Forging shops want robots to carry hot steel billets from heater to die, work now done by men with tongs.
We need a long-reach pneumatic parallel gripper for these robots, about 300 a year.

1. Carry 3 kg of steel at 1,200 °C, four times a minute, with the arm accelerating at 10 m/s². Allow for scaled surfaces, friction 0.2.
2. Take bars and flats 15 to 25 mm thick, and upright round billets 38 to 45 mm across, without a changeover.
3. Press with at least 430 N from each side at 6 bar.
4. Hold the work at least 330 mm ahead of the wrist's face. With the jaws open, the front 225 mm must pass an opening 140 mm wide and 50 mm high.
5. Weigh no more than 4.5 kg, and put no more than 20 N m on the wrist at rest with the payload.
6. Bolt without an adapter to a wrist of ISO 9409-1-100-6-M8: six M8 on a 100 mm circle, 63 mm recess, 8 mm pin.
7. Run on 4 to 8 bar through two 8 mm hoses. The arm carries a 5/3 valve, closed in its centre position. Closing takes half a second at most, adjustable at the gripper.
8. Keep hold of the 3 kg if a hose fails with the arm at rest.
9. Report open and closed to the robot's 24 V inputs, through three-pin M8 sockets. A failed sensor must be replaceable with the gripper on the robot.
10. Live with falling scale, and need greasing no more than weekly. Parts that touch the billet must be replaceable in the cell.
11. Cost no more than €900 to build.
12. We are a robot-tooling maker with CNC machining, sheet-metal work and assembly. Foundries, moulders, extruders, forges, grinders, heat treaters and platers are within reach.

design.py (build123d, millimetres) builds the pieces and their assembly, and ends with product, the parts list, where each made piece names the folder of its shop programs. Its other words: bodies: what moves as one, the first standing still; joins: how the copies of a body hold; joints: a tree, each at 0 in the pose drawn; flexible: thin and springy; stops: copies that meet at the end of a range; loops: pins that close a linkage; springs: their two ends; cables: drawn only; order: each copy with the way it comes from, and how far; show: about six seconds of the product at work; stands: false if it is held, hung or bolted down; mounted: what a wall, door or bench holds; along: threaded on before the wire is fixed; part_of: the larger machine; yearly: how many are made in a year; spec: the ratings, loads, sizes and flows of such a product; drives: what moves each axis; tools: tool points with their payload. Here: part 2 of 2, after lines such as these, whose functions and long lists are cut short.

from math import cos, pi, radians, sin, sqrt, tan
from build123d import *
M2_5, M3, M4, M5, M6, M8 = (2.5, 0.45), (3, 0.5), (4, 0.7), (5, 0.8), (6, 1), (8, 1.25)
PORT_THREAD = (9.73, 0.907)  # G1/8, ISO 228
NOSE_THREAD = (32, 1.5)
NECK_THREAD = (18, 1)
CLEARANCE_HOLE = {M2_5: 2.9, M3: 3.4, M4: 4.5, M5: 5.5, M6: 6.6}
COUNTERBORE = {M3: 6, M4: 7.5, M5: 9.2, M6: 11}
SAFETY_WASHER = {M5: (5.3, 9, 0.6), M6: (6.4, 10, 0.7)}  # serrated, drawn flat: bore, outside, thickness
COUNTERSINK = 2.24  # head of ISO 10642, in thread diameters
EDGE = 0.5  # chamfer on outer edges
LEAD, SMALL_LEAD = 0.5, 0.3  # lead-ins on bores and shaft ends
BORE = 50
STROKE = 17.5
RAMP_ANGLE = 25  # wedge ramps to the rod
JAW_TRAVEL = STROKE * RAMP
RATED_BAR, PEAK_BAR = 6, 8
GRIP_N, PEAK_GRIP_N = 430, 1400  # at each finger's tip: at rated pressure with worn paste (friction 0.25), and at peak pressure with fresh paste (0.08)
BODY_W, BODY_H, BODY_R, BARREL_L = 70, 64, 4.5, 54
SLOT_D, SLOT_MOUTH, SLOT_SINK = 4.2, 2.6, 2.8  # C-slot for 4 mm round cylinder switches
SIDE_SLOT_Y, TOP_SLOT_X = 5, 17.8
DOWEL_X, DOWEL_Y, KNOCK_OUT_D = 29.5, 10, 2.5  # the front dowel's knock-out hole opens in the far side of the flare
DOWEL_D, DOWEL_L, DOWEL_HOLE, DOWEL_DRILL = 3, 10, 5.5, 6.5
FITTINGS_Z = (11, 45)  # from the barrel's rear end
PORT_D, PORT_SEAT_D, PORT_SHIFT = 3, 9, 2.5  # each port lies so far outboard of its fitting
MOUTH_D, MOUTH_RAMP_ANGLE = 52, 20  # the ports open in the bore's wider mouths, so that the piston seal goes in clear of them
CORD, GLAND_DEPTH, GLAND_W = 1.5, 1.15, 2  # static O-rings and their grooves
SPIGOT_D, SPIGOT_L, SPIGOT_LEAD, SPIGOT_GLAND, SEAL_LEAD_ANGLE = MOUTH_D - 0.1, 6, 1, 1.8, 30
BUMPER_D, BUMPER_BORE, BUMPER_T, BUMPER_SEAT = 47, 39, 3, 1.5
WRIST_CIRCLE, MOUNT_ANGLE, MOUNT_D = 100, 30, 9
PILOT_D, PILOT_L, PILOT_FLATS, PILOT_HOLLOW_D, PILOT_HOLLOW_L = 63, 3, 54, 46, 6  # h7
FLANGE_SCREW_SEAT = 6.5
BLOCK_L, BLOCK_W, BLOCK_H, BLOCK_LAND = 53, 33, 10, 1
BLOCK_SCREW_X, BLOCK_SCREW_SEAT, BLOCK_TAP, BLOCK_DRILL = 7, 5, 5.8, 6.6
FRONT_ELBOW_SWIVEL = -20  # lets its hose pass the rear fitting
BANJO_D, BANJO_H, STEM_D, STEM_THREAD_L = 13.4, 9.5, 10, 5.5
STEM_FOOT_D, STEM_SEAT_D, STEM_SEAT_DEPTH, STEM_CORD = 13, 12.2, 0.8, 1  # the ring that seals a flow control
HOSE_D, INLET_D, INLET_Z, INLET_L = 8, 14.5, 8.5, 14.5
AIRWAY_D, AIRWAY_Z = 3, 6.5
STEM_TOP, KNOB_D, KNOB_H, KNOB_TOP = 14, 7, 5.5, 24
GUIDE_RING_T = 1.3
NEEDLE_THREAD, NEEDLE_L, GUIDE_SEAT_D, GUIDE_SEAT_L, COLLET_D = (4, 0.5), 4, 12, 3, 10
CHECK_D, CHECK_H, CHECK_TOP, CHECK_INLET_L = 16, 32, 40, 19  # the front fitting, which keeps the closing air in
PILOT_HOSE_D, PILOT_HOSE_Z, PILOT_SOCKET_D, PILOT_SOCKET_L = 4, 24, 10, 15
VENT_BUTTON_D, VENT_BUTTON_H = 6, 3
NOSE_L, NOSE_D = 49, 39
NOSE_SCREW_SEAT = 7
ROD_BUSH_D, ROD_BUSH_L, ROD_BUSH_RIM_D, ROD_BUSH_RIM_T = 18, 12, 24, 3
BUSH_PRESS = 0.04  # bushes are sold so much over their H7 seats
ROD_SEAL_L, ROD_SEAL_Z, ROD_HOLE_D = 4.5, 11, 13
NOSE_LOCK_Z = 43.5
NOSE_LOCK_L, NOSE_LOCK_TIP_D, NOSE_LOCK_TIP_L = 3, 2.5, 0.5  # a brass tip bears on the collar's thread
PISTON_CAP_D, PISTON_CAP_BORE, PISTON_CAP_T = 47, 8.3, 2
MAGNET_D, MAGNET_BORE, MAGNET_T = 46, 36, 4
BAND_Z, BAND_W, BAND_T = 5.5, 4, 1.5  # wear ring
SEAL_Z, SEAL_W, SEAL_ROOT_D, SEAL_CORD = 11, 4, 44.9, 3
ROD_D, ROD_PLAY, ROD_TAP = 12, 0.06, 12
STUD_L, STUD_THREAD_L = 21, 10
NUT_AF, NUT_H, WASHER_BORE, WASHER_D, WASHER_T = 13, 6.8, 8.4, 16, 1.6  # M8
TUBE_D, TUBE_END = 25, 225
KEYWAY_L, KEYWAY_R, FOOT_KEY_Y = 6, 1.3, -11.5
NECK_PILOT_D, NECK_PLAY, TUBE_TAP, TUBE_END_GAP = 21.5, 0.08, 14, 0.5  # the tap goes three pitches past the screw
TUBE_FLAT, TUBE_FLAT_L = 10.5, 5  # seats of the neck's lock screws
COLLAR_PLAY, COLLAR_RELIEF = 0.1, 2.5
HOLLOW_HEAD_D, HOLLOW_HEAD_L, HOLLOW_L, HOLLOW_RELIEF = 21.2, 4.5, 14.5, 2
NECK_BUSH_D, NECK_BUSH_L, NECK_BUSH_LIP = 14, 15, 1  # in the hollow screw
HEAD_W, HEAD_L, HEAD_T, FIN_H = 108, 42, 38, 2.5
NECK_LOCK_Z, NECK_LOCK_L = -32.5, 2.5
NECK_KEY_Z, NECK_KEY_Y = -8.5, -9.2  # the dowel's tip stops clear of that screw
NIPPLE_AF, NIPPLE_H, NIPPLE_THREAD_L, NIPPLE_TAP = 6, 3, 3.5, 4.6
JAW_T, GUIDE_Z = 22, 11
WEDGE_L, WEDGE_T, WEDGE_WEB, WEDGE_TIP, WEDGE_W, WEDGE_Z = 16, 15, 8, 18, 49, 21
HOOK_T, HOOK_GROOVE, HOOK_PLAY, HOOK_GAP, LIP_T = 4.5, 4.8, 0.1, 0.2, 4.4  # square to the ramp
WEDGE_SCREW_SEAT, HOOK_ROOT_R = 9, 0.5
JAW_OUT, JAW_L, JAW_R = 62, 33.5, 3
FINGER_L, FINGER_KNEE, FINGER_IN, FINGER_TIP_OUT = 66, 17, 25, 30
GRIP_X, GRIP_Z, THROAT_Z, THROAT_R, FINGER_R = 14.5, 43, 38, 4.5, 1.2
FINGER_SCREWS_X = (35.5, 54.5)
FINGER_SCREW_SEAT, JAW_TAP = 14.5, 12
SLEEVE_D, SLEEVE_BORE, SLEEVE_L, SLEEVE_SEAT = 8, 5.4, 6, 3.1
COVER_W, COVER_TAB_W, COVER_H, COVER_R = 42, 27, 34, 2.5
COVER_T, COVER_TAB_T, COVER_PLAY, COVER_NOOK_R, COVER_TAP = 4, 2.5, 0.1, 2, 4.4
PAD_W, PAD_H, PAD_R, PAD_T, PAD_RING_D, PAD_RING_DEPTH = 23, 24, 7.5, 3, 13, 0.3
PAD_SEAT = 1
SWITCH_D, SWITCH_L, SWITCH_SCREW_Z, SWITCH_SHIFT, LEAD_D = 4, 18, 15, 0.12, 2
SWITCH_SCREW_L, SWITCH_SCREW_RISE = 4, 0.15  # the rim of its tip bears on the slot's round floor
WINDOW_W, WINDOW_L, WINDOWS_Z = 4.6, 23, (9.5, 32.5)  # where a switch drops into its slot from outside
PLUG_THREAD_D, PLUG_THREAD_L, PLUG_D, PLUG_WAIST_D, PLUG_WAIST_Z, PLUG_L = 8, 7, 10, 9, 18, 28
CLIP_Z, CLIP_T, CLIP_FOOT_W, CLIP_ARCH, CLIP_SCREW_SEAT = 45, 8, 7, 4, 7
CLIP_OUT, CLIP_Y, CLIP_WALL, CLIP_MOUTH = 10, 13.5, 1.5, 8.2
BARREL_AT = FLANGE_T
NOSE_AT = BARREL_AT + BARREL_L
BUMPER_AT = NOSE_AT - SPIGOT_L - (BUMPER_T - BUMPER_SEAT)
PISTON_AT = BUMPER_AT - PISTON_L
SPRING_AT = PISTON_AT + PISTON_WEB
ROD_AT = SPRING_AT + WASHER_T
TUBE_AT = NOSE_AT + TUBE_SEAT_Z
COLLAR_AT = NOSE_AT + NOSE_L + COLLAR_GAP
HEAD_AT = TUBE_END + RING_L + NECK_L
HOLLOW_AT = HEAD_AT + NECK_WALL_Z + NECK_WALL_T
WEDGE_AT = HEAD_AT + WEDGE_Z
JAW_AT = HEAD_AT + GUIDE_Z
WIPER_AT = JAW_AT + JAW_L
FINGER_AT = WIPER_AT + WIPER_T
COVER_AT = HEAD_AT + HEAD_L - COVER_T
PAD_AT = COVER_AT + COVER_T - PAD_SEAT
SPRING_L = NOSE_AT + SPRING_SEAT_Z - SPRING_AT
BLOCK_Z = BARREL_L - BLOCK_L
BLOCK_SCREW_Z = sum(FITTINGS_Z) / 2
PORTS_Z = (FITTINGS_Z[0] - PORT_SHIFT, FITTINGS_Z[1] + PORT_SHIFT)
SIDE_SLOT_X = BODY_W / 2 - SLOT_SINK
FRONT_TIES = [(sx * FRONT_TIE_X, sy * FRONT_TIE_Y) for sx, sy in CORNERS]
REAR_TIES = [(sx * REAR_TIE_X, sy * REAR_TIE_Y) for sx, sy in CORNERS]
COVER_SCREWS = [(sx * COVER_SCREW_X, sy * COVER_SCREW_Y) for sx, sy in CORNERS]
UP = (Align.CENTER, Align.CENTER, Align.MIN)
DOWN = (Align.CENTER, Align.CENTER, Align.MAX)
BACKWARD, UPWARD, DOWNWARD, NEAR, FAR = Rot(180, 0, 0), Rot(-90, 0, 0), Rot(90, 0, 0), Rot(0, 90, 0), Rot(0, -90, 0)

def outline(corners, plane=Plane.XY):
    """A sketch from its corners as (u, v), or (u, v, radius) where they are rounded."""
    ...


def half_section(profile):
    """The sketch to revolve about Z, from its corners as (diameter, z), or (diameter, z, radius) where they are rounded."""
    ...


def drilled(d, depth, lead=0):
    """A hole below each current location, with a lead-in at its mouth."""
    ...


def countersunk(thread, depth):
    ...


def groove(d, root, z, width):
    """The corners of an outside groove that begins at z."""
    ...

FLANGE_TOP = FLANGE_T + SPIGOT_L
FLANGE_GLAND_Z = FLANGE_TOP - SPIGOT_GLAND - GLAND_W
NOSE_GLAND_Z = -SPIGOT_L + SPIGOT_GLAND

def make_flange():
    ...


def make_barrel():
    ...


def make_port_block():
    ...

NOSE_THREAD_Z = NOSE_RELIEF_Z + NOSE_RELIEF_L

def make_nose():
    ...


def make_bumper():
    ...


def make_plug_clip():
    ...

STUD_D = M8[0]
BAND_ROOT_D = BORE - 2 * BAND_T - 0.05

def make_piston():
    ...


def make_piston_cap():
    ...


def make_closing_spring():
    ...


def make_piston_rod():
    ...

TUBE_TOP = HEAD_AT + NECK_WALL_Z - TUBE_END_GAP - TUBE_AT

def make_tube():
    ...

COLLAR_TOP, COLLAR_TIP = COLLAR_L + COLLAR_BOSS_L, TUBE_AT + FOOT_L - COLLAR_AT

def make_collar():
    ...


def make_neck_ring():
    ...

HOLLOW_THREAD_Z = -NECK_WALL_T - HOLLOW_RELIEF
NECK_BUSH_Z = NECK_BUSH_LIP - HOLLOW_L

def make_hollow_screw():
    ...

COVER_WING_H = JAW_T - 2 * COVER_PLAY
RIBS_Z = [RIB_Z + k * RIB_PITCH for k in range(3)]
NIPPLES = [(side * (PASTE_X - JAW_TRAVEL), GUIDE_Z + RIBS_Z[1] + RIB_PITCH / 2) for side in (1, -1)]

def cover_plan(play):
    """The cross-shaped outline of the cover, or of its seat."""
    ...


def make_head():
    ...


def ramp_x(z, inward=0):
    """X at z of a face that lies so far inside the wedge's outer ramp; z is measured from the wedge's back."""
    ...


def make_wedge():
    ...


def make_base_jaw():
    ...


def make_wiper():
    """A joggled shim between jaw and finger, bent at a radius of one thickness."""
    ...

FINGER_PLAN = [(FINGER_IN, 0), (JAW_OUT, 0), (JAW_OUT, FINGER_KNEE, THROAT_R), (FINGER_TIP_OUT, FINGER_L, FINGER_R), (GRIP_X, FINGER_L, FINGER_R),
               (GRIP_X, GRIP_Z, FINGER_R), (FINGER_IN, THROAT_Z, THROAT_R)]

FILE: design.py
def make_finger():
    with BuildPart() as finger:
        extrude(outline(FINGER_PLAN, Plane.XZ), JAW_T / 2, both=True)
        chamfer(finger.edges().filter_by(Plane.XZ), EDGE)
        with Locations(*[(x, 0, FINGER_L) for x in FINGER_SCREWS_X]):
            CounterBoreHole(CLEARANCE_HOLE[M5] / 2, COUNTERBORE[M5] / 2, FINGER_L - FINGER_SCREW_SEAT, FINGER_L)
        with Locations(*[Pos(x, 0) * BACKWARD for x in FINGER_SCREWS_X]):
            drilled(SLEEVE_D, SLEEVE_SEAT, SMALL_LEAD)
    return finger.part


COVER_STEP_Z = COVER_T - COVER_TAB_T


def make_cover():
    with BuildPart() as cover:
        Box(COVER_W, COVER_WING_H, COVER_STEP_Z, align=UP)
        extrude(outline(cover_plan(0), Plane.XY.offset(COVER_STEP_Z)), COVER_TAB_T, dir=(0, 0, 1))
        with BuildSketch(Plane.XY.offset(COVER_T)):
            RectangleRounded(PAD_W + 2 * COVER_PLAY, PAD_H + 2 * COVER_PLAY, PAD_R + COVER_PLAY)
        extrude(amount=-PAD_SEAT, mode=Mode.SUBTRACT)
        with Locations(*[(x, y, COVER_T) for x, y in COVER_SCREWS]):
            countersunk(M2_5, COVER_T)
        with Locations((0, 0, COVER_T)):
            drilled(M3[0], COVER_T)
    return cover.part


def make_pad():
    with BuildPart() as pad:
        with BuildSketch():
            RectangleRounded(PAD_W, PAD_H, PAD_R)
        extrude(amount=PAD_T)
        chamfer(pad.edges().group_by(Axis.Z)[-1], EDGE)
        with Locations((0, 0, PAD_T)):
            drilled(PAD_RING_D, PAD_RING_DEPTH)
        with Locations((0, 0, PAD_T - PAD_RING_DEPTH)):
            countersunk(M3, PAD_T)
    return pad.part


# ---------------------------------------------------------------- bought parts

def hex_socket(across_flats, z, depth):
    with BuildSketch(Plane.XY.offset(z)) as socket:
        RegularPolygon(across_flats / 2, 6, major_radius=False)
    extrude(socket.sketch, -depth, mode=Mode.SUBTRACT)


def cap_screw(thread, length):
    """ISO 4762."""
    d = thread[0]
    head, key = {3: (5.5, 2.5), 4: (7, 3), 5: (8.5, 4), 6: (10, 5)}[d]
    with BuildPart() as screw:
        revolve(half_section([(0, -length), (0.8 * d, -length), (d, 0.1 * d - length), (d, 0), (head, 0), (head, 0.9 * d), (head - 0.2 * d, d), (0, d)]), Axis.Z)
        hex_socket(key, d, 0.55 * d)
    return screw.part


def countersunk_screw(thread, length):
    """ISO 10642."""
    d = thread[0]
    head, key = COUNTERSINK * d, {2.5: 1.5, 3: 2}[d]
    with BuildPart() as screw:
        revolve(half_section([(0, -length), (0.8 * d, -length), (d, 0.1 * d - length), (d, (d - head) / 2), (head, 0), (0, 0)]), Axis.Z)
        hex_socket(key, 0, 0.44 * d)
    return screw.part


def set_screw(d, length):
    """ISO 4026."""
    with BuildPart() as screw:
        revolve(half_section([(0, -length), (0.76 * d, -length), (d, 0.12 * d - length), (d, 0), (0, 0)]), Axis.Z)
        hex_socket(d / 2, 0, 0.39 * length)
    return screw.part


def make_nose_lock_screw():
    d, tip = M4[0], -NOSE_LOCK_L - NOSE_LOCK_TIP_L
    with BuildPart() as screw:
        revolve(half_section([(0, tip), (NOSE_LOCK_TIP_D, tip), (NOSE_LOCK_TIP_D, -NOSE_LOCK_L), (d, -NOSE_LOCK_L), (d, 0), (0, 0)]), Axis.Z)
        hex_socket(d / 2, 0, NOSE_LOCK_L / 2)
    return screw.part


def make_piston_nut():
    """ISO 4032, M8."""
    with BuildPart() as nut:
        with BuildSketch():
            RegularPolygon(NUT_AF / 2, 6, major_radius=False)
        extrude(amount=NUT_H)
        revolve(half_section([(STUD_D, 0), (NUT_AF, 0), (NUT_AF + 3, 1.2), (NUT_AF + 3, NUT_H - 1.2), (NUT_AF, NUT_H), (STUD_D, NUT_H)]), Axis.Z, mode=Mode.INTERSECT)
    return nut.part


def make_nipple():
    """Funnel-type grease nipple, shut by its ball."""
    with BuildPart() as nipple:
        with BuildSketch():
            RegularPolygon(NIPPLE_AF / 2, 6, major_radius=False)
        extrude(amount=NIPPLE_H)
        Cylinder(M4[0] / 2, NIPPLE_THREAD_L, align=DOWN)
        with Locations((0, 0, NIPPLE_H)):
            drilled(1.5, 2, 1.5)
        with Locations(Pos(0, 0, -NIPPLE_THREAD_L) * BACKWARD):
            drilled(2, NIPPLE_THREAD_L)
    return nipple.part


def plain_ring(bore, d, length, lead=0):
    with BuildPart() as ring:
        Cylinder(d / 2, length, align=UP)
        Hole(bore / 2)
        if lead:
            chamfer(ring.edges().filter_by(GeomType.CIRCLE), lead)
    return ring.part


def o_ring(bore, cord):
    with BuildPart() as ring:
        Torus((bore + cord) / 2, cord / 2)
    return ring.part


def make_dowel():
    with BuildPart() as dowel:
        Cylinder(DOWEL_D / 2, DOWEL_L, align=UP)
        chamfer(dowel.edges().filter_by(GeomType.CIRCLE), SMALL_LEAD)
    return dowel.part


def make_rod_bush():
    d = ROD_BUSH_D + BUSH_PRESS
    with BuildPart() as bush:
        revolve(half_section([(ROD_D + 2 * LEAD, 0), (ROD_BUSH_RIM_D, 0), (ROD_BUSH_RIM_D, ROD_BUSH_RIM_T), (d, ROD_BUSH_RIM_T), (d, ROD_BUSH_L - LEAD),
                              (d - 2 * LEAD, ROD_BUSH_L), (ROD_D + 2 * LEAD, ROD_BUSH_L), (ROD_D, ROD_BUSH_L - LEAD), (ROD_D, LEAD)]), Axis.Z)
    return bush.part


def make_rod_seal():
    """A U-cup whose lips face the pressure, with a wiping edge in front."""
    middle = (ROD_D + ROD_BUSH_D) / 2
    with BuildPart() as seal:
        revolve(half_section([(ROD_D - 0.7, 0.4), (ROD_D + 1.2, 0), (middle - 0.6, 2.2), (middle + 0.6, 2.2), (ROD_BUSH_D - 1.2, 0), (ROD_BUSH_D + 0.7, 0.4),
                              (ROD_BUSH_D, 2.2), (ROD_BUSH_D, ROD_SEAL_L), (ROD_D - 0.3, ROD_SEAL_L), (ROD_D + 0.4, 3.4), (ROD_D + 0.4, 2.2)]), Axis.Z)
    return seal.part


def make_wear_ring():
    with BuildPart() as band:
        revolve(half_section(groove(BAND_ROOT_D + 2 * BAND_T, BAND_ROOT_D, 0, BAND_W)), Axis.Z, revolution_arc=357)
    return band.part


def make_valve_stem():
    """Flow control: the hollow bolt, with check valve and needle seat inside."""
    with BuildPart() as stem:
        revolve(half_section([(0, -STEM_THREAD_L), (PORT_THREAD[0] - 1, -STEM_THREAD_L), (PORT_THREAD[0], LEAD - STEM_THREAD_L), (PORT_THREAD[0], 0), (STEM_FOOT_D, 0), (STEM_FOOT_D, 1), (STEM_D, 1),
                              (STEM_D, BANJO_H), (BANJO_D, BANJO_H), (BANJO_D, BANJO_H + 0.8), (BANJO_D - 1.5, BANJO_H + 1.6), (0, BANJO_H + 1.6)]), Axis.Z)
        with BuildSketch(Plane.XY.offset(BANJO_H)):
            RegularPolygon(STEM_D / 2 - 0.5, 6, major_radius=False)
        extrude(amount=STEM_TOP - BANJO_H)
        chamfer(stem.edges().group_by(Axis.Z)[-1], EDGE)
        with Locations((0, 0, STEM_TOP)):
            drilled(NEEDLE_THREAD[0], NEEDLE_L + 0.5)
        with Locations((0, 0, AIRWAY_Z + AIRWAY_D / 2 + 0.5)):
            drilled(AIRWAY_D + 1, STEM_TOP)
        with Locations(Pos(0, 0, AIRWAY_Z) * DOWNWARD * Pos(0, 0, STEM_D)):
            drilled(AIRWAY_D, STEM_D)
    return stem.part


def make_valve_elbow():
    """Flow control: the swivel body with its push-in socket, which points to -Y."""
    with BuildPart() as elbow:
        with Locations(Pos(0, 0, INLET_Z) * DOWNWARD):
            with Locations((0, 0, BANJO_D / 2 - 2.5)):
                Cone(STEM_D / 2 - 0.5, INLET_D / 2, 4, align=UP)
            with Locations((0, 0, BANJO_D / 2 + 1.5)):
                Cylinder(INLET_D / 2, INLET_L - BANJO_D / 2 - 1.5, align=UP)
        Cylinder(BANJO_D / 2, BANJO_H, align=UP)
        revolve(half_section([(0, 0), (STEM_FOOT_D, 0), (STEM_FOOT_D, 1), (STEM_D, 1), (STEM_D, BANJO_H), (BANJO_D, BANJO_H), (BANJO_D, KNOB_TOP), (0, KNOB_TOP)]), Axis.Z, mode=Mode.SUBTRACT)
        with Locations(Pos(0, -INLET_L, INLET_Z) * DOWNWARD):
            drilled(HOSE_D, INLET_L - BANJO_D / 2 - 1)
            drilled(GUIDE_SEAT_D, GUIDE_SEAT_L + 1.5)
        with Locations(Pos(0, -INLET_L, AIRWAY_Z) * DOWNWARD):
            drilled(AIRWAY_D, INLET_L)
    return elbow.part


def make_valve_needle():
    """Flow control: lock nut, needle and knob."""
    with BuildPart() as needle:
        with BuildSketch():
            RegularPolygon(KNOB_D / 2 + 0.2, 6, major_radius=False)
        extrude(amount=2.5)
        with Locations((0, 0, -NEEDLE_L)):
            Cylinder(NEEDLE_THREAD[0] / 2, KNOB_TOP - STEM_TOP, align=UP)
        with Locations((0, 0, KNOB_TOP - STEM_TOP)):
            Cylinder(KNOB_D / 2, KNOB_H, align=DOWN)
        chamfer(needle.edges().group_by(Axis.Z)[-1], EDGE)
    return needle.part


def make_guide_ring():
    """Flow control: the steel sleeve that holds the collet."""
    with BuildPart() as ring:
        revolve(half_section([(COLLET_D, -GUIDE_SEAT_L), (GUIDE_SEAT_D, -GUIDE_SEAT_L), (GUIDE_SEAT_D, 0), (INLET_D, 0), (INLET_D, GUIDE_RING_T), (COLLET_D, GUIDE_RING_T)]), Axis.Z)
    return ring.part


def make_release_ring():
    """Flow control: pressed in to free the hose."""
    barb = -GUIDE_RING_T - GUIDE_SEAT_L
    with BuildPart() as ring:
        revolve(half_section([(HOSE_D, barb - 1), (COLLET_D - 0.4, barb - 1), (COLLET_D + 0.8, barb), (COLLET_D, barb), (COLLET_D, 0.6), (INLET_D, 0.6),
                              (INLET_D, 2.4), (INLET_D - 1.5, 3.2), (HOSE_D + 1, 3.2), (HOSE_D, 2.6)]), Axis.Z)
    return ring.part


def make_check_valve():
    """Flow control with pilot-operated check valve, drawn as one piece; its body swivels on the stem.

    The sockets for hose and pilot point to -Y, the hand vent's button to +Y.
    """
    with BuildPart() as valve:
        revolve(half_section([(0, -STEM_THREAD_L), (PORT_THREAD[0] - 1, -STEM_THREAD_L), (PORT_THREAD[0], LEAD - STEM_THREAD_L), (PORT_THREAD[0], 0), (STEM_FOOT_D, 0), (STEM_FOOT_D, 1),
                              (CHECK_D, 1), (CHECK_D, CHECK_H), (KNOB_D, CHECK_H), (KNOB_D, CHECK_TOP), (0, CHECK_TOP)]), Axis.Z)
        with Locations(Pos(0, 0, INLET_Z) * DOWNWARD):
            Cylinder(INLET_D / 2, CHECK_INLET_L, align=UP)
        with Locations(Pos(0, 0, PILOT_HOSE_Z) * DOWNWARD):
            Cylinder(PILOT_SOCKET_D / 2, PILOT_SOCKET_L, align=UP)
        with Locations(Pos(0, 0, PILOT_HOSE_Z) * UPWARD):
            Cylinder(VENT_BUTTON_D / 2, CHECK_D / 2 + VENT_BUTTON_H, align=UP)
        with Locations(Pos(0, -CHECK_INLET_L, INLET_Z) * DOWNWARD):
            drilled(HOSE_D, CHECK_INLET_L - BANJO_D / 2 - 1)
        with Locations(Pos(0, -INLET_L, AIRWAY_Z) * DOWNWARD):
            drilled(AIRWAY_D, INLET_L)
        with Locations((0, 0, AIRWAY_Z + AIRWAY_D / 2 + 0.5)):
            drilled(AIRWAY_D + 1, STEM_TOP)
        with Locations(Pos(0, -PILOT_SOCKET_L, PILOT_HOSE_Z) * DOWNWARD):
            drilled(PILOT_HOSE_D, PILOT_SOCKET_L - 5)
    return valve.part


def make_switch():
    """Magnetic cylinder switch for a 4 mm C-slot; its ridge points to -X and its lead leaves at z = 0."""
    with BuildPart() as switch:
        Cylinder(SWITCH_D / 2, SWITCH_L, align=UP)
        Box(SLOT_SINK - 0.6, SLOT_MOUTH - 0.1, SWITCH_L, align=(Align.MAX, Align.CENTER, Align.MIN))
        with Locations(Pos(-SLOT_SINK, 0, SWITCH_SCREW_Z) * FAR):
            drilled(2, 2 * SLOT_SINK)
    return switch.part


def make_plug():
    """Moulded M8 plug with three pins, IEC 61076-2-104, whose pattern keys it; its mouth lies at z = 0."""
    waist_l = CLIP_T + 0.4
    with BuildPart() as plug:
        revolve(half_section([(0, 0), (PLUG_THREAD_D, 0), (PLUG_THREAD_D, PLUG_THREAD_L), (PLUG_D, PLUG_THREAD_L), (PLUG_D, PLUG_L - 4), (2 * LEAD_D, PLUG_L), (0, PLUG_L)]), Axis.Z)
        revolve(half_section(groove(PLUG_D, PLUG_WAIST_D, PLUG_WAIST_Z - waist_l / 2, waist_l)), Axis.Z, mode=Mode.SUBTRACT)
        with Locations(BACKWARD):
            drilled(5.6, PLUG_THREAD_L, SMALL_LEAD)
        with Locations((1.7, 0, PLUG_THREAD_L), (-1.7, 0, PLUG_THREAD_L), (0, 1.7, PLUG_THREAD_L)):
            Cylinder(0.5, 6, align=DOWN)
    return plug.part


# ---------------------------------------------------------------- assembly

AXIS_HEIGHT = BODY_H / 2
TOOL = Plane((0, 0, AXIS_HEIGHT), x_dir=(0, -1, 0), z_dir=(-1, 0, 0)).location
SIDES = (Rot(0, 0, 0), Rot(0, 0, 180))  # near, far
FITTINGS = [(BARREL_AT + z, swivel) for z, swivel in zip(FITTINGS_Z, (0, FRONT_ELBOW_SWIVEL))]
MAGNET_AT = PISTON_AT + MAGNET_T / 2
SWITCHES = [(SIDE_SLOT_Y, MAGNET_AT + SWITCH_L / 2), (-SIDE_SLOT_Y, MAGNET_AT - STROKE + SWITCH_L / 2)]  # open, shut: their front ends
SWITCH_X = -SIDE_SLOT_X - SWITCH_SHIFT
CLIP_AT = BARREL_AT + CLIP_Z
PLUG_X, PLUG_AT = -BODY_W / 2 - CLIP_OUT, CLIP_AT - PLUG_WAIST_Z


def at(station, x=0, y=0):
    return TOOL * Pos(x, y, station)


def point(station, x=0, y=0):
    return list(at(station, x, y).position)


def on_port(station, swivel):
    return at(station, 0, BODY_H / 2 + BLOCK_H) * UPWARD * Rot(0, 0, 180 + swivel)


def on_inlet(station, swivel, ahead=0):
    return on_port(station, swivel) * Pos(0, -INLET_L - ahead, INLET_Z) * DOWNWARD


if __name__ == "__main__":
    bumper, dowel, jaw, finger = make_bumper(), make_dowel(), make_base_jaw(), make_finger()
    stem, elbow, needle, release, switch = make_valve_stem(), make_valve_elbow(), make_valve_needle(), make_release_ring(), make_switch()
    guide_ring, sleeve, finger_washer = make_guide_ring(), plain_ring(SLEEVE_BORE, SLEEVE_D, SLEEVE_L, SMALL_LEAD), plain_ring(*SAFETY_WASHER[M5])
    wiper, nipple, plug, piston_washer = make_wiper(), make_nipple(), make_plug(), plain_ring(WASHER_BORE, WASHER_D, WASHER_T)
    cap_ring, port_ring, stem_ring = o_ring(MOUTH_D - 2 * CORD, CORD), o_ring(PORT_SEAT_D - 2 * CORD, CORD), o_ring(STEM_D, STEM_CORD)
    flange_screw, nose_screw, block_screw, finger_screw = cap_screw(M6, 20), cap_screw(M4, 16), cap_screw(M3, 10), cap_screw(M5, 25)
    cover_screw, nose_lock, neck_lock, switch_screw = countersunk_screw(M2_5, 6), make_nose_lock_screw(), set_screw(2.5, NECK_LOCK_L), set_screw(2, SWITCH_SCREW_L)
    assembly = Compound(children=[
        at(0) * make_flange(),  # Flange-1
        at(BARREL_AT) * make_barrel(),  # Barrel-1
        at(NOSE_AT) * make_nose(),  # Nose-1
        at(BARREL_AT + BLOCK_Z, 0, BODY_H / 2) * make_port_block(),  # Port block-1
        at(FLANGE_TOP - BUMPER_SEAT) * bumper,  # Bumper-1
        at(BUMPER_AT) * bumper,  # Bumper-2
        at(FLANGE_GLAND_Z + GLAND_W / 2) * cap_ring,  # Cap O-ring-1
        at(NOSE_AT + NOSE_GLAND_Z + GLAND_W / 2) * cap_ring,  # Cap O-ring-2
        at(BARREL_AT - DOWEL_L / 2, DOWEL_X, DOWEL_Y) * dowel,  # Dowel-1
        at(NOSE_AT - DOWEL_L / 2, -DOWEL_X, DOWEL_Y) * dowel,  # Dowel-2
        at(TUBE_AT - DOWEL_HOLE, 0, FOOT_KEY_Y) * dowel,  # Dowel-3
        at(HEAD_AT + NECK_KEY_Z, 0, NECK_KEY_Y) * DOWNWARD * dowel,  # Dowel-4
        *[at(FLANGE_SCREW_SEAT, x, y) * BACKWARD * flange_screw for x, y in REAR_TIES],  # Flange screw
        *[at(NOSE_AT + NOSE_SCREW_SEAT, x, y) * nose_screw for x, y in FRONT_TIES],  # Nose screw
        at(NOSE_AT - SPIGOT_L) * make_rod_bush(),  # Rod bush-1
        at(NOSE_AT + ROD_SEAL_Z - ROD_SEAL_L) * make_rod_seal(),  # Rod seal-1
        *[at(BARREL_AT + z, 0, (BODY_H - GLAND_DEPTH) / 2) * UPWARD * port_ring for z in PORTS_Z],  # Port O-ring
        *[at(BARREL_AT + BLOCK_SCREW_Z, x, BODY_H / 2 + BLOCK_SCREW_SEAT) * UPWARD * block_screw for x in (BLOCK_SCREW_X, -BLOCK_SCREW_X)],  # Block screw
        *[on_port(*fitting) * Pos(0, 0, -STEM_SEAT_DEPTH / 2) * stem_ring for fitting in FITTINGS],  # Stem O-ring
        on_port(*FITTINGS[0]) * stem,  # Valve stem-1
        on_port(*FITTINGS[0]) * elbow,  # Valve elbow-1
        on_port(*FITTINGS[0]) * Pos(0, 0, STEM_TOP) * needle,  # Valve needle-1
        on_inlet(*FITTINGS[0]) * guide_ring,  # Guide ring-1
        on_inlet(*FITTINGS[0], GUIDE_RING_T) * release,  # Release ring-1
        on_port(*FITTINGS[1]) * make_check_valve(),  # Check valve-1
        *[at(station, SWITCH_X, y) * BACKWARD * switch for y, station in SWITCHES],  # Switch
        *[at(station - SWITCH_SCREW_Z, SLOT_D / 2 - SIDE_SLOT_X - SWITCH_SCREW_RISE - SWITCH_SCREW_L, y) * FAR * switch_screw for y, station in SWITCHES],  # Switch screw
        at(CLIP_AT - CLIP_T / 2, -BODY_W / 2) * make_plug_clip(),  # Plug clip-1
        at(CLIP_AT, -BODY_W / 2 - CLIP_SCREW_SEAT) * FAR * cap_screw(M3, 12),  # Clip screw-1
        *[at(PLUG_AT, PLUG_X, y) * plug for y in (CLIP_Y, -CLIP_Y)],  # Plug
        at(PISTON_AT) * make_piston(),  # Piston-1
        at(PISTON_AT - PISTON_CAP_T) * make_piston_cap(),  # Piston cap-1
        at(PISTON_AT) * plain_ring(MAGNET_BORE, MAGNET_D, MAGNET_T),  # Magnet-1
        at(PISTON_AT + BAND_Z) * make_wear_ring(),  # Wear ring-1
        at(PISTON_AT + SEAL_Z + SEAL_W / 2) * o_ring(BORE - 2 * SEAL_CORD, SEAL_CORD),  # Piston seal-1
        at(PISTON_AT + GLAND_W / 2) * o_ring(STUD_D - 0.5, CORD),  # Stud O-ring-1
        at(PISTON_AT - PISTON_CAP_T - WASHER_T) * piston_washer,  # Piston washer-1
        at(SPRING_AT) * piston_washer,  # Piston washer-2
        at(PISTON_AT - PISTON_CAP_T - WASHER_T - NUT_H) * make_piston_nut(),  # Piston nut-1
        at(SPRING_AT) * make_closing_spring(),  # Closing spring-1
        at(ROD_AT) * make_piston_rod(),  # Piston rod-1
        at(TUBE_AT) * make_tube(),  # Tube-1
        at(COLLAR_AT) * make_collar(),  # Collar-1
        *[at(NOSE_AT + NOSE_LOCK_Z) * side * Pos(NOSE_THREAD[0] / 2 + NOSE_LOCK_TIP_L + NOSE_LOCK_L, 0) * NEAR * nose_lock for side in SIDES],  # Nose lock screw
        at(TUBE_END) * make_neck_ring(),  # Neck ring-1
        at(HEAD_AT) * make_head(),  # Head-1
        at(HOLLOW_AT) * make_hollow_screw(),  # Hollow screw-1
        at(HOLLOW_AT + NECK_BUSH_Z) * plain_ring(ROD_D, NECK_BUSH_D + BUSH_PRESS, NECK_BUSH_L, SMALL_LEAD),  # Neck bush-1
        *[at(HEAD_AT + NECK_LOCK_Z) * side * Pos(TUBE_FLAT + NECK_LOCK_L, 0) * NEAR * neck_lock for side in SIDES],  # Neck lock screw
        *[at(HEAD_AT + z, x, -HEAD_T / 2) * DOWNWARD * nipple for x, z in NIPPLES],  # Grease nipple
        at(WEDGE_AT) * make_wedge(),  # Wedge-1
        at(WEDGE_AT + WEDGE_SCREW_SEAT) * plain_ring(*SAFETY_WASHER[M6]),  # Wedge washer-1
        at(WEDGE_AT + WEDGE_SCREW_SEAT + SAFETY_WASHER[M6][2]) * cap_screw(M6, 16),  # Wedge screw-1
        *[at(JAW_AT) * side * jaw for side in SIDES],  # Base jaw
        *[at(WIPER_AT) * side * wiper for side in SIDES],  # Wiper
        *[at(FINGER_AT) * side * finger for side in SIDES],  # Finger
        *[at(WIPER_AT - SLEEVE_SEAT) * side * Pos(x, 0) * sleeve for side in SIDES for x in FINGER_SCREWS_X],  # Centring sleeve
        *[at(FINGER_AT + FINGER_SCREW_SEAT) * side * Pos(x, 0) * finger_washer for side in SIDES for x in FINGER_SCREWS_X],  # Finger washer
        *[at(FINGER_AT + FINGER_SCREW_SEAT + SAFETY_WASHER[M5][2]) * side * Pos(x, 0) * finger_screw for side in SIDES for x in FINGER_SCREWS_X],  # Finger screw
        at(COVER_AT) * make_cover(),  # Cover-1
        *[at(COVER_AT + COVER_T, x, y) * cover_screw for x, y in COVER_SCREWS],  # Cover screw
        at(PAD_AT) * make_pad(),  # Pad-1
        at(PAD_AT + PAD_T - PAD_RING_DEPTH) * countersunk_screw(M3, 6),  # Pad screw-1
    ])


# ---------------------------------------------------------------- product

def made(folder, material, finish, **more):
    return {"folder": folder, "material": material, "finish": finish, **more}


def threaded(thread, male, z0, z1):
    return {"male": male, "d": thread[0], "pitch": thread[1], "from": [0, 0, z0], "to": [0, 0, z1]}


def copies(name, count):
    return [f"{name}-{k + 1}" for k in range(count)]


def put(names, way, travel):
    return {"put": names if isinstance(names, list) else [names], "from": way, "travel": travel}


def switch_lead(y, station):
    """Forward along the slot, out through its mouth under the clip's arch, and back round into the plug."""
    side, outside, tail = y / SIDE_SLOT_Y, -BODY_W / 2 - LEAD_D / 2 - 0.3, PLUG_AT + PLUG_L
    across = Vector(0, outside - PLUG_X, side * CLIP_Y - y)
    return {"d": LEAD_D, "finish": "black rubber", "through": [
        ["frame", point(station, SWITCH_X, y), FRONT],
        ["frame", point(CLIP_AT - 5, SWITCH_X, y), FRONT],
        ["frame", point(CLIP_AT + 6, outside, y), FRONT],
        ["frame", point(tail, outside, y), FRONT],
        ["frame", point(tail + across.length / 2, (outside + PLUG_X) / 2, (y + side * CLIP_Y) / 2), list(across.normalized())],
        ["frame", point(tail, PLUG_X, side * CLIP_Y), REAR]]}


def drop_in(station, window_z):
    """A switch's way out: along its slot to the window, then sideways."""
    return [[station - SWITCH_L / 2 - BARREL_AT - window_z, 0, 0], [0, 10, 0]]

FRONT, REAR, TOP, BOTTOM, NEAR_SIDE, FAR_SIDE = [-1, 0, 0], [1, 0, 0], [0, 0, 1], [0, 0, -1], [0, -1, 0], [0, 1, 0]
SENSOR = "magnetic cylinder sensor for 4 mm C-slot, 24 V 10 mA PNP, IP67, with moulded three-core lead"
FLOW_CONTROL = "meter-out elbow flow control valve G1/8 for 8 mm hose, 10 bar"
FLOW_CONTROL_PARTS = ("Valve stem", "Valve elbow", "Valve needle", "Guide ring", "Release ring")
PULL_AREA = pi / 4 * (BORE**2 - ROD_D**2)
GRIP_AT = FINGER_AT + (GRIP_Z + FINGER_L) / 2
HOOK_X = ramp_x(WEDGE_L / 4, HOOK_T / 2)
RAMP_WAYS = [[cos(radians(RAMP_ANGLE)), side * sin(radians(RAMP_ANGLE)), 0] for side in (-1, 1)]

product = {
    "name": "Long-reach pneumatic parallel forging gripper",
    "yearly": 300,
    "pieces": {
        "Flange": made("flange", "aluminium 6061-T6", "aluminium"),
        "Barrel": made("barrel", "aluminium 6063-T6", "aluminium"),
        "Nose": made("nose", "aluminium 6061-T6", "aluminium", threads=[threaded(NOSE_THREAD, False, NOSE_THREAD_Z, NOSE_L)]),
        "Port block": made("port_block", "aluminium 6061-T6", "aluminium"),
        "Bumper": made("bumper", "rubber FKM", "black rubber"),
        "Piston": made("piston", "aluminium 6061-T6", "aluminium"),
        "Piston cap": made("piston_cap", "aluminium 6061-T6", "aluminium"),
        "Piston rod": made("piston_rod", "steel C45", "chrome", threads=[threaded(M8, True, -STUD_L, STUD_THREAD_L - STUD_L)]),
        "Closing spring": made("closing_spring", "spring steel", "blackened steel"),
        # The tube is bought tempered (proof stress 600 MPa); its thin stainless length is the heat break, 0.07 W/K
        "Tube": made("tube", "stainless steel 420", "stainless steel", threads=[threaded(NECK_THREAD, False, TUBE_TOP - TUBE_TAP, TUBE_TOP)]),
        "Collar": made("collar", "stainless steel 303", "stainless steel", threads=[threaded(NOSE_THREAD, True, COLLAR_TIP, -COLLAR_RELIEF)]),
        "Neck ring": made("neck_ring", "stainless steel 303", "stainless steel"),
        "Hollow screw": made("hollow_screw", "alloy steel 42CrMo4", "blackened steel", threads=[threaded(NECK_THREAD, True, -HOLLOW_L, HOLLOW_THREAD_Z)]),
        "Head": made("head", "alloy steel 42CrMo4", "nickel"),  # plated outside only; the guide is bare and hard
        "Wedge": made("wedge", "case-hardening steel 16MnCr5", "blackened steel"),
        "Base jaw": made("base_jaw", "stainless steel 420", "stainless steel"),
        "Wiper": made("wiper", "stainless steel 304", "stainless steel"),
        "Finger": made("finger", "stainless steel 316", "stainless steel"),
        "Cover": made("cover", "stainless steel 304", "stainless steel"),
        "Pad": made("pad", "copper", "copper"),
        "Plug clip": made("plug_clip", "acetal (POM)", "black plastic"),
        "Rod bush": {"bought": "flanged sintered bronze bush 12 x 18 x 12", "material": "sintered bronze", "finish": "bronze", "grams": 16},
        "Neck bush": {"bought": "wrapped bronze bush with graphite pockets 12 x 14 x 15", "material": "phosphor bronze", "finish": "bronze", "grams": 5},
        "Rod seal": {"bought": "pneumatic rod lip seal with wiper 12 x 18 x 4.5, FKM", "material": "rubber FKM", "finish": "black rubber", "grams": 1},
        "Piston seal": {"bought": "ORING 44x3", "material": "rubber FKM"},
        "Cap O-ring": {"bought": "ORING 49x1.5", "material": "rubber FKM"},
        "Port O-ring": {"bought": "ORING 6x1.5", "material": "rubber FKM"},
        "Stem O-ring": {"bought": "ORING 10x1", "material": "rubber FKM"},
        "Stud O-ring": {"bought": "ORING 7.5x1.5", "material": "rubber FKM"},
        "Wear ring": {"bought": "split PTFE guide band 50 x 47 x 4", "material": "PTFE", "finish": "#d8c9a0 plastic", "grams": 2, "flexible": True},
        "Magnet": {"bought": "ferrite ring magnet 46 x 36 x 4", "material": "ferrite", "finish": "#3a3a3a plastic", "grams": 12},
        "Centring sleeve": {"bought": "hardened centring sleeve 8 x 5.4 x 6", "material": "steel", "finish": "steel", "grams": 1},
        "Valve stem": {"bought": FLOW_CONTROL, "material": "brass", "finish": "brass", "grams": 10,
                       "threads": [threaded(PORT_THREAD, True, 0, -STEM_THREAD_L), threaded(NEEDLE_THREAD, False, STEM_TOP - NEEDLE_L - 0.5, STEM_TOP)]},
        "Valve elbow": {"bought": FLOW_CONTROL, "material": "PBT-GF30", "finish": "black plastic", "grams": 3},
        "Valve needle": {"bought": FLOW_CONTROL, "material": "brass", "finish": "chrome", "grams": 3, "threads": [threaded(NEEDLE_THREAD, True, 0, -NEEDLE_L)]},
        "Guide ring": {"bought": FLOW_CONTROL, "material": "stainless steel 304", "finish": "chrome", "grams": 1},
        "Release ring": {"bought": FLOW_CONTROL, "material": "acetal (POM)", "finish": "#26266e plastic", "grams": 0.5},
        "Check valve": {"bought": "meter-out elbow flow control valve with pilot-operated check valve and hand vent, G1/8 for 8 mm hose, 4 mm pilot hose, 10 bar",
                        "material": "brass", "finish": "nickel", "grams": 50, "threads": [threaded(PORT_THREAD, True, 0, -STEM_THREAD_L)]},
        "Switch": {"bought": SENSOR, "material": "PA6", "finish": "black plastic", "grams": 2,
                   "threads": [{"male": False, "d": 2, "pitch": 0.4, "from": [-SLOT_SINK + 0.6, 0, SWITCH_SCREW_Z], "to": [SWITCH_D / 2, 0, SWITCH_SCREW_Z]}]},
        "Plug": {"bought": "M8 cable plug, 3 pins, 30 V 3 A, IP67, moulded on the sensor's lead", "material": "PA6", "finish": "black plastic", "grams": 5},
        "Grease nipple": {"bought": "funnel-type grease nipple M4", "material": "stainless steel 303", "finish": "stainless steel", "grams": 0.8,
                          "threads": [threaded(M4, True, 0, -NIPPLE_THREAD_L)]},
        "Dowel": {"bought": "ISO2338 3x10"},
        "Flange screw": {"bought": "ISO4762 M6x20", "finish": "blackened steel"},
        "Nose screw": {"bought": "ISO4762 M4x16", "finish": "blackened steel"},
        "Block screw": {"bought": "ISO4762 M3x10"},
        "Clip screw": {"bought": "ISO4762 M3x12"},
        "Wedge screw": {"bought": "ISO4762 M6x16", "finish": "blackened steel"},
        "Wedge washer": {"bought": "serrated safety washer S6, 6.4 x 10 x 0.7", "material": "spring steel", "finish": "blackened steel", "grams": 0.25},
        "Finger screw": {"bought": "ISO4762 M5x25", "finish": "blackened steel"},
        "Finger washer": {"bought": "serrated safety washer S5, 5.3 x 9 x 0.6", "material": "spring steel", "finish": "blackened steel", "grams": 0.2},
        "Cover screw": {"bought": "ISO10642 M2.5x6"},
        "Pad screw": {"bought": "ISO10642 M3x6", "finish": "blackened steel"},
        "Nose lock screw": {"bought": "brass-tipped set screw M4 x 3", "material": "steel", "finish": "blackened steel", "grams": 0.3, "threads": [threaded(M4, True, 0, -NOSE_LOCK_L)]},
        "Neck lock screw": {"bought": "ISO4026 M2.5x2.5", "finish": "blackened steel"},
        "Switch screw": {"bought": "ISO4026 M2x4"},
        "Piston washer": {"bought": "ISO7089 M8"},
        "Piston nut": {"bought": "ISO4032 M8"},
    },
    "bodies": {
        "frame": ["Flange-1"],
        "piston": ["Piston-1", "Piston cap-1", "Magnet-1", "Wear ring-1", "Piston seal-1", "Stud O-ring-1", "Piston washer-1", "Piston washer-2", "Piston nut-1",
                   "Piston rod-1", "Wedge-1", "Wedge washer-1", "Wedge screw-1"],
        "near jaw": ["Base jaw-1", "Wiper-1", "Finger-1", "Centring sleeve-1", "Centring sleeve-2", "Finger washer-1", "Finger washer-2", "Finger screw-1", "Finger screw-2"],
        "far jaw": ["Base jaw-2", "Wiper-2", "Finger-2", "Centring sleeve-3", "Centring sleeve-4", "Finger washer-3", "Finger washer-4", "Finger screw-3", "Finger screw-4"],
    },
    "joins": [
        ["Rod bush-1", "Nose-1", "press"], ["Neck bush-1", "Hollow screw-1", "press"],
        ["Dowel-1", "Barrel-1", "press"], ["Dowel-2", "Barrel-1", "press"], ["Dowel-3", "Nose-1", "press"], ["Dowel-4", "Head-1", "press"],
        ["Bumper-1", "Flange-1", "glue"], ["Bumper-2", "Nose-1", "glue"],
        ["Plug-1", "Plug clip-1", "snap"], ["Plug-2", "Plug clip-1", "snap"],
        # The piston nut, and all screws without a safety washer, also get threadlocker (a high-temperature grade in the head)
        ["Guide ring-1", "Valve elbow-1", "press"],
    ],
    "springs": [{"copy": "Closing spring-1", "from": ["frame", point(SPRING_AT + SPRING_L)], "to": ["piston", point(SPRING_AT)]}],
    "joints": [
        {"name": "stroke", "type": "slide", "on": "frame", "moves": "piston", "at": point(NOSE_AT), "axis": REAR, "range": [0, STROKE]},
        {"name": "near jaw", "type": "slide", "on": "frame", "moves": "near jaw", "at": point(JAW_AT + RIBS_Z[1], FINGER_SCREWS_X[0]), "axis": FAR_SIDE, "range": [0, JAW_TRAVEL]},
        {"name": "far jaw", "type": "slide", "on": "frame", "moves": "far jaw", "at": point(JAW_AT + RIBS_Z[1], -FINGER_SCREWS_X[0]), "axis": NEAR_SIDE, "range": [0, JAW_TRAVEL]},
    ],
    "stops": [
        {"joint": "stroke", "at": 0, "between": ["Piston-1", "Bumper-2"]},
        {"joint": "stroke", "at": STROKE, "between": ["Piston cap-1", "Bumper-1"]},
    ],
    "loops": [
        {"between": ["near jaw", "piston"], "type": "slot", "at": point(WEDGE_AT + WEDGE_L / 4, HOOK_X), "axis": TOP, "along": RAMP_WAYS[0]},
        {"between": ["far jaw", "piston"], "type": "slot", "at": point(WEDGE_AT + WEDGE_L / 4, -HOOK_X), "axis": TOP, "along": RAMP_WAYS[1]},
    ],
    "drives": [{"joint": "stroke", "by": ["Barrel-1", "Piston-1"], "rated": round(PULL_AREA * RATED_BAR / 10), "peak": round(PULL_AREA * PEAK_BAR / 10), "speed": 60}],
    # Payload: bar and flats 13 to 28 thick between the tips, or upright billets 34 to 48 across in the throat (3 kg is 48 round by 210 long).
    "tools": [{"on": "Finger-1", "at": point(GRIP_AT), "payload_kg": 3}],
    # Ribs and ramps run in graphite hot-service paste, put in at assembly and renewed weekly through the two nipples; the head may reach 200 C.
    # Air: 3 to 8 bar (4 or more for the full payload) from a closed-centre 5/3 valve on the robot's arm; the rear port opens the jaws, the front port shuts them.
    # The check valve's pilot is fed from the opening hose by a plug-in tee and a 4 mm hose, both in the box. The arm's valve stays in its closing position while work is held.
    # 24 V rail: from the robot's current-limited tool I/O through two angled M8 sockets, 10 mA each (pin 1 +24 V, pin 3 0 V, pin 4 output).
    # Switch-1 (jaws open): moulded lead to Plug-1. Switch-2 (jaws shut): moulded lead to Plug-2. Either is changed with the gripper on the robot.
    "cables": [switch_lead(*switch) for switch in SWITCHES],
    "order": [
        {"put": ["Nose-1"]},
        put("Bumper-2", REAR, 10), put("Cap O-ring-2", REAR, 10), put("Dowel-3", FRONT, 30),
        put("Tube-1", FRONT, 25), put("Collar-1", FRONT, 170),
        put("Nose lock screw-1", NEAR_SIDE, 10), put("Nose lock screw-2", FAR_SIDE, 10),
        put("Neck ring-1", FRONT, 75),
        {"group": "head", "steps": [{"put": ["Head-1"]}, put("Dowel-4", BOTTOM, 15), put(copies("Grease nipple", 2), BOTTOM, 10)]},
        put("@head", FRONT, 65),
        {"group": "hollow screw", "steps": [{"put": ["Hollow screw-1"]}, put("Neck bush-1", FRONT, 25)]},
        put("@hollow screw", FRONT, 65),
        put("Neck lock screw-1", NEAR_SIDE, 10), put("Neck lock screw-2", FAR_SIDE, 10),
        # Held by their sleeve seats, the two jaws lock the wedge between them and go in as one
        {"group": "jaws", "steps": [{"put": ["Wedge-1"]}, put("Base jaw-1", RAMP_WAYS[0], 40), put("Base jaw-2", RAMP_WAYS[1], 40)]},
        put("@jaws", NEAR_SIDE, 120),
        put("Piston rod-1", REAR, 240),  # held by its free rear end, turned until its tang finds the wedge's slot, and pushed home
        put("Rod seal-1", REAR, 55), put("Rod bush-1", REAR, 50),  # over the stud and the rod's rear cone, the way the seal's lips lie
        put("Wedge washer-1", FRONT, 20), put("Wedge screw-1", FRONT, 40),
        put("Piston washer-2", REAR, 25), put("Closing spring-1", REAR, 65),
        {"group": "piston", "steps": [{"put": ["Piston-1"]}, put("Piston seal-1", FRONT, 12), put("Wear ring-1", REAR, 15), put("Magnet-1", REAR, 10)]},
        put("@piston", REAR, 40),  # pressed on against the spring, which is captive once the nut is on
        put("Stud O-ring-1", REAR, 20), put("Piston cap-1", REAR, 20), put("Piston washer-1", REAR, 20), put("Piston nut-1", REAR, 15),
        {"group": "barrel", "steps": [{"put": ["Barrel-1"]}, put("Dowel-1", REAR, 10), put("Dowel-2", FRONT, 10)]},
        put("@barrel", REAR, 60),
        put(copies("Nose screw", 4), FRONT, 30),
        {"group": "flange", "steps": [{"put": ["Flange-1"]}, put("Cap O-ring-1", FRONT, 10), put("Bumper-1", FRONT, 10)]},
        put("@flange", REAR, 20),
        put(copies("Flange screw", 4), REAR, 30),
        *[{"put": [name], "path": drop_in(station, z)} for name, (_, station), z in zip(copies("Switch", 2), SWITCHES, WINDOWS_Z)],
        put(copies("Switch screw", 2), FAR_SIDE, 10),
        put("Plug clip-1", FAR_SIDE, 10), put("Clip screw-1", FAR_SIDE, 20), put(copies("Plug", 2), FAR_SIDE, 15),
        put(copies("Port O-ring", 2), TOP, 5), put("Port block-1", TOP, 10), put(copies("Block screw", 2), TOP, 20), put(copies("Stem O-ring", 2), TOP, 5),
        put([f"{part}-1" for part in FLOW_CONTROL_PARTS], TOP, 30), put("Check valve-1", TOP, 30),
        put("Cover-1", FRONT, 10), put(copies("Cover screw", 4), FRONT, 15), put("Pad-1", FRONT, 10), put("Pad screw-1", FRONT, 15),
        put(copies("Centring sleeve", 4), FRONT, 10), put(copies("Wiper", 2), FRONT, 10),
        put(copies("Finger", 2), FRONT, 10), put(copies("Finger washer", 4), FRONT, 60), put(copies("Finger screw", 4), FRONT, 80),
    ],
    "show": [
        {"move": {"stroke": STROKE}, "seconds": 1.2}, {"move": {"stroke": STROKE}, "seconds": 1},
        {"move": {"stroke": 0}, "seconds": 1.2}, {"move": {"stroke": STROKE}, "seconds": 0.6},
        {"move": {"stroke": STROKE}, "seconds": 1}, {"move": {"stroke": 0}, "seconds": 1},
    ],
    "stands": False,
    "mounted": ["Flange-1"],
    "part_of": "forging robot",
    "spec": {
        "size": [PILOT_L + FINGER_AT + FINGER_L, 2 * JAW_OUT, BODY_H + BLOCK_H + CHECK_TOP],
        "grams": 3430,
        "volts": 24,
        "flows": [{"of": "air", "bar": RATED_BAR, "in": list(on_inlet(*fitting, -GUIDE_SEAT_L).position), "out": point(BARREL_AT + z, 0, MOUTH_D / 2 - 0.5), "bore": 2.5}
                  for fitting, z in zip(FITTINGS, PORTS_Z)],
        "mates": [["Port block-1", "G1/8"], ["Flange-1", f"PCD {WRIST_CIRCLE}"]],
        "work": [{"drive": "stroke", "by": "fluid", "out": "near jaw", "travel": 8, "newtons": GRIP_N, "rated": round(PULL_AREA * RATED_BAR / 10)}],
        "loads": [{"in": "Barrel-1", "bar": PEAK_BAR},
                  {"on": "Finger-1", "newtons": PEAK_GRIP_N, "way": NEAR_SIDE, "at": point(GRIP_AT, GRIP_X)},
                  {"on": "Finger-2", "newtons": PEAK_GRIP_N, "way": FAR_SIDE, "at": point(GRIP_AT, -GRIP_X)}],
    },
}
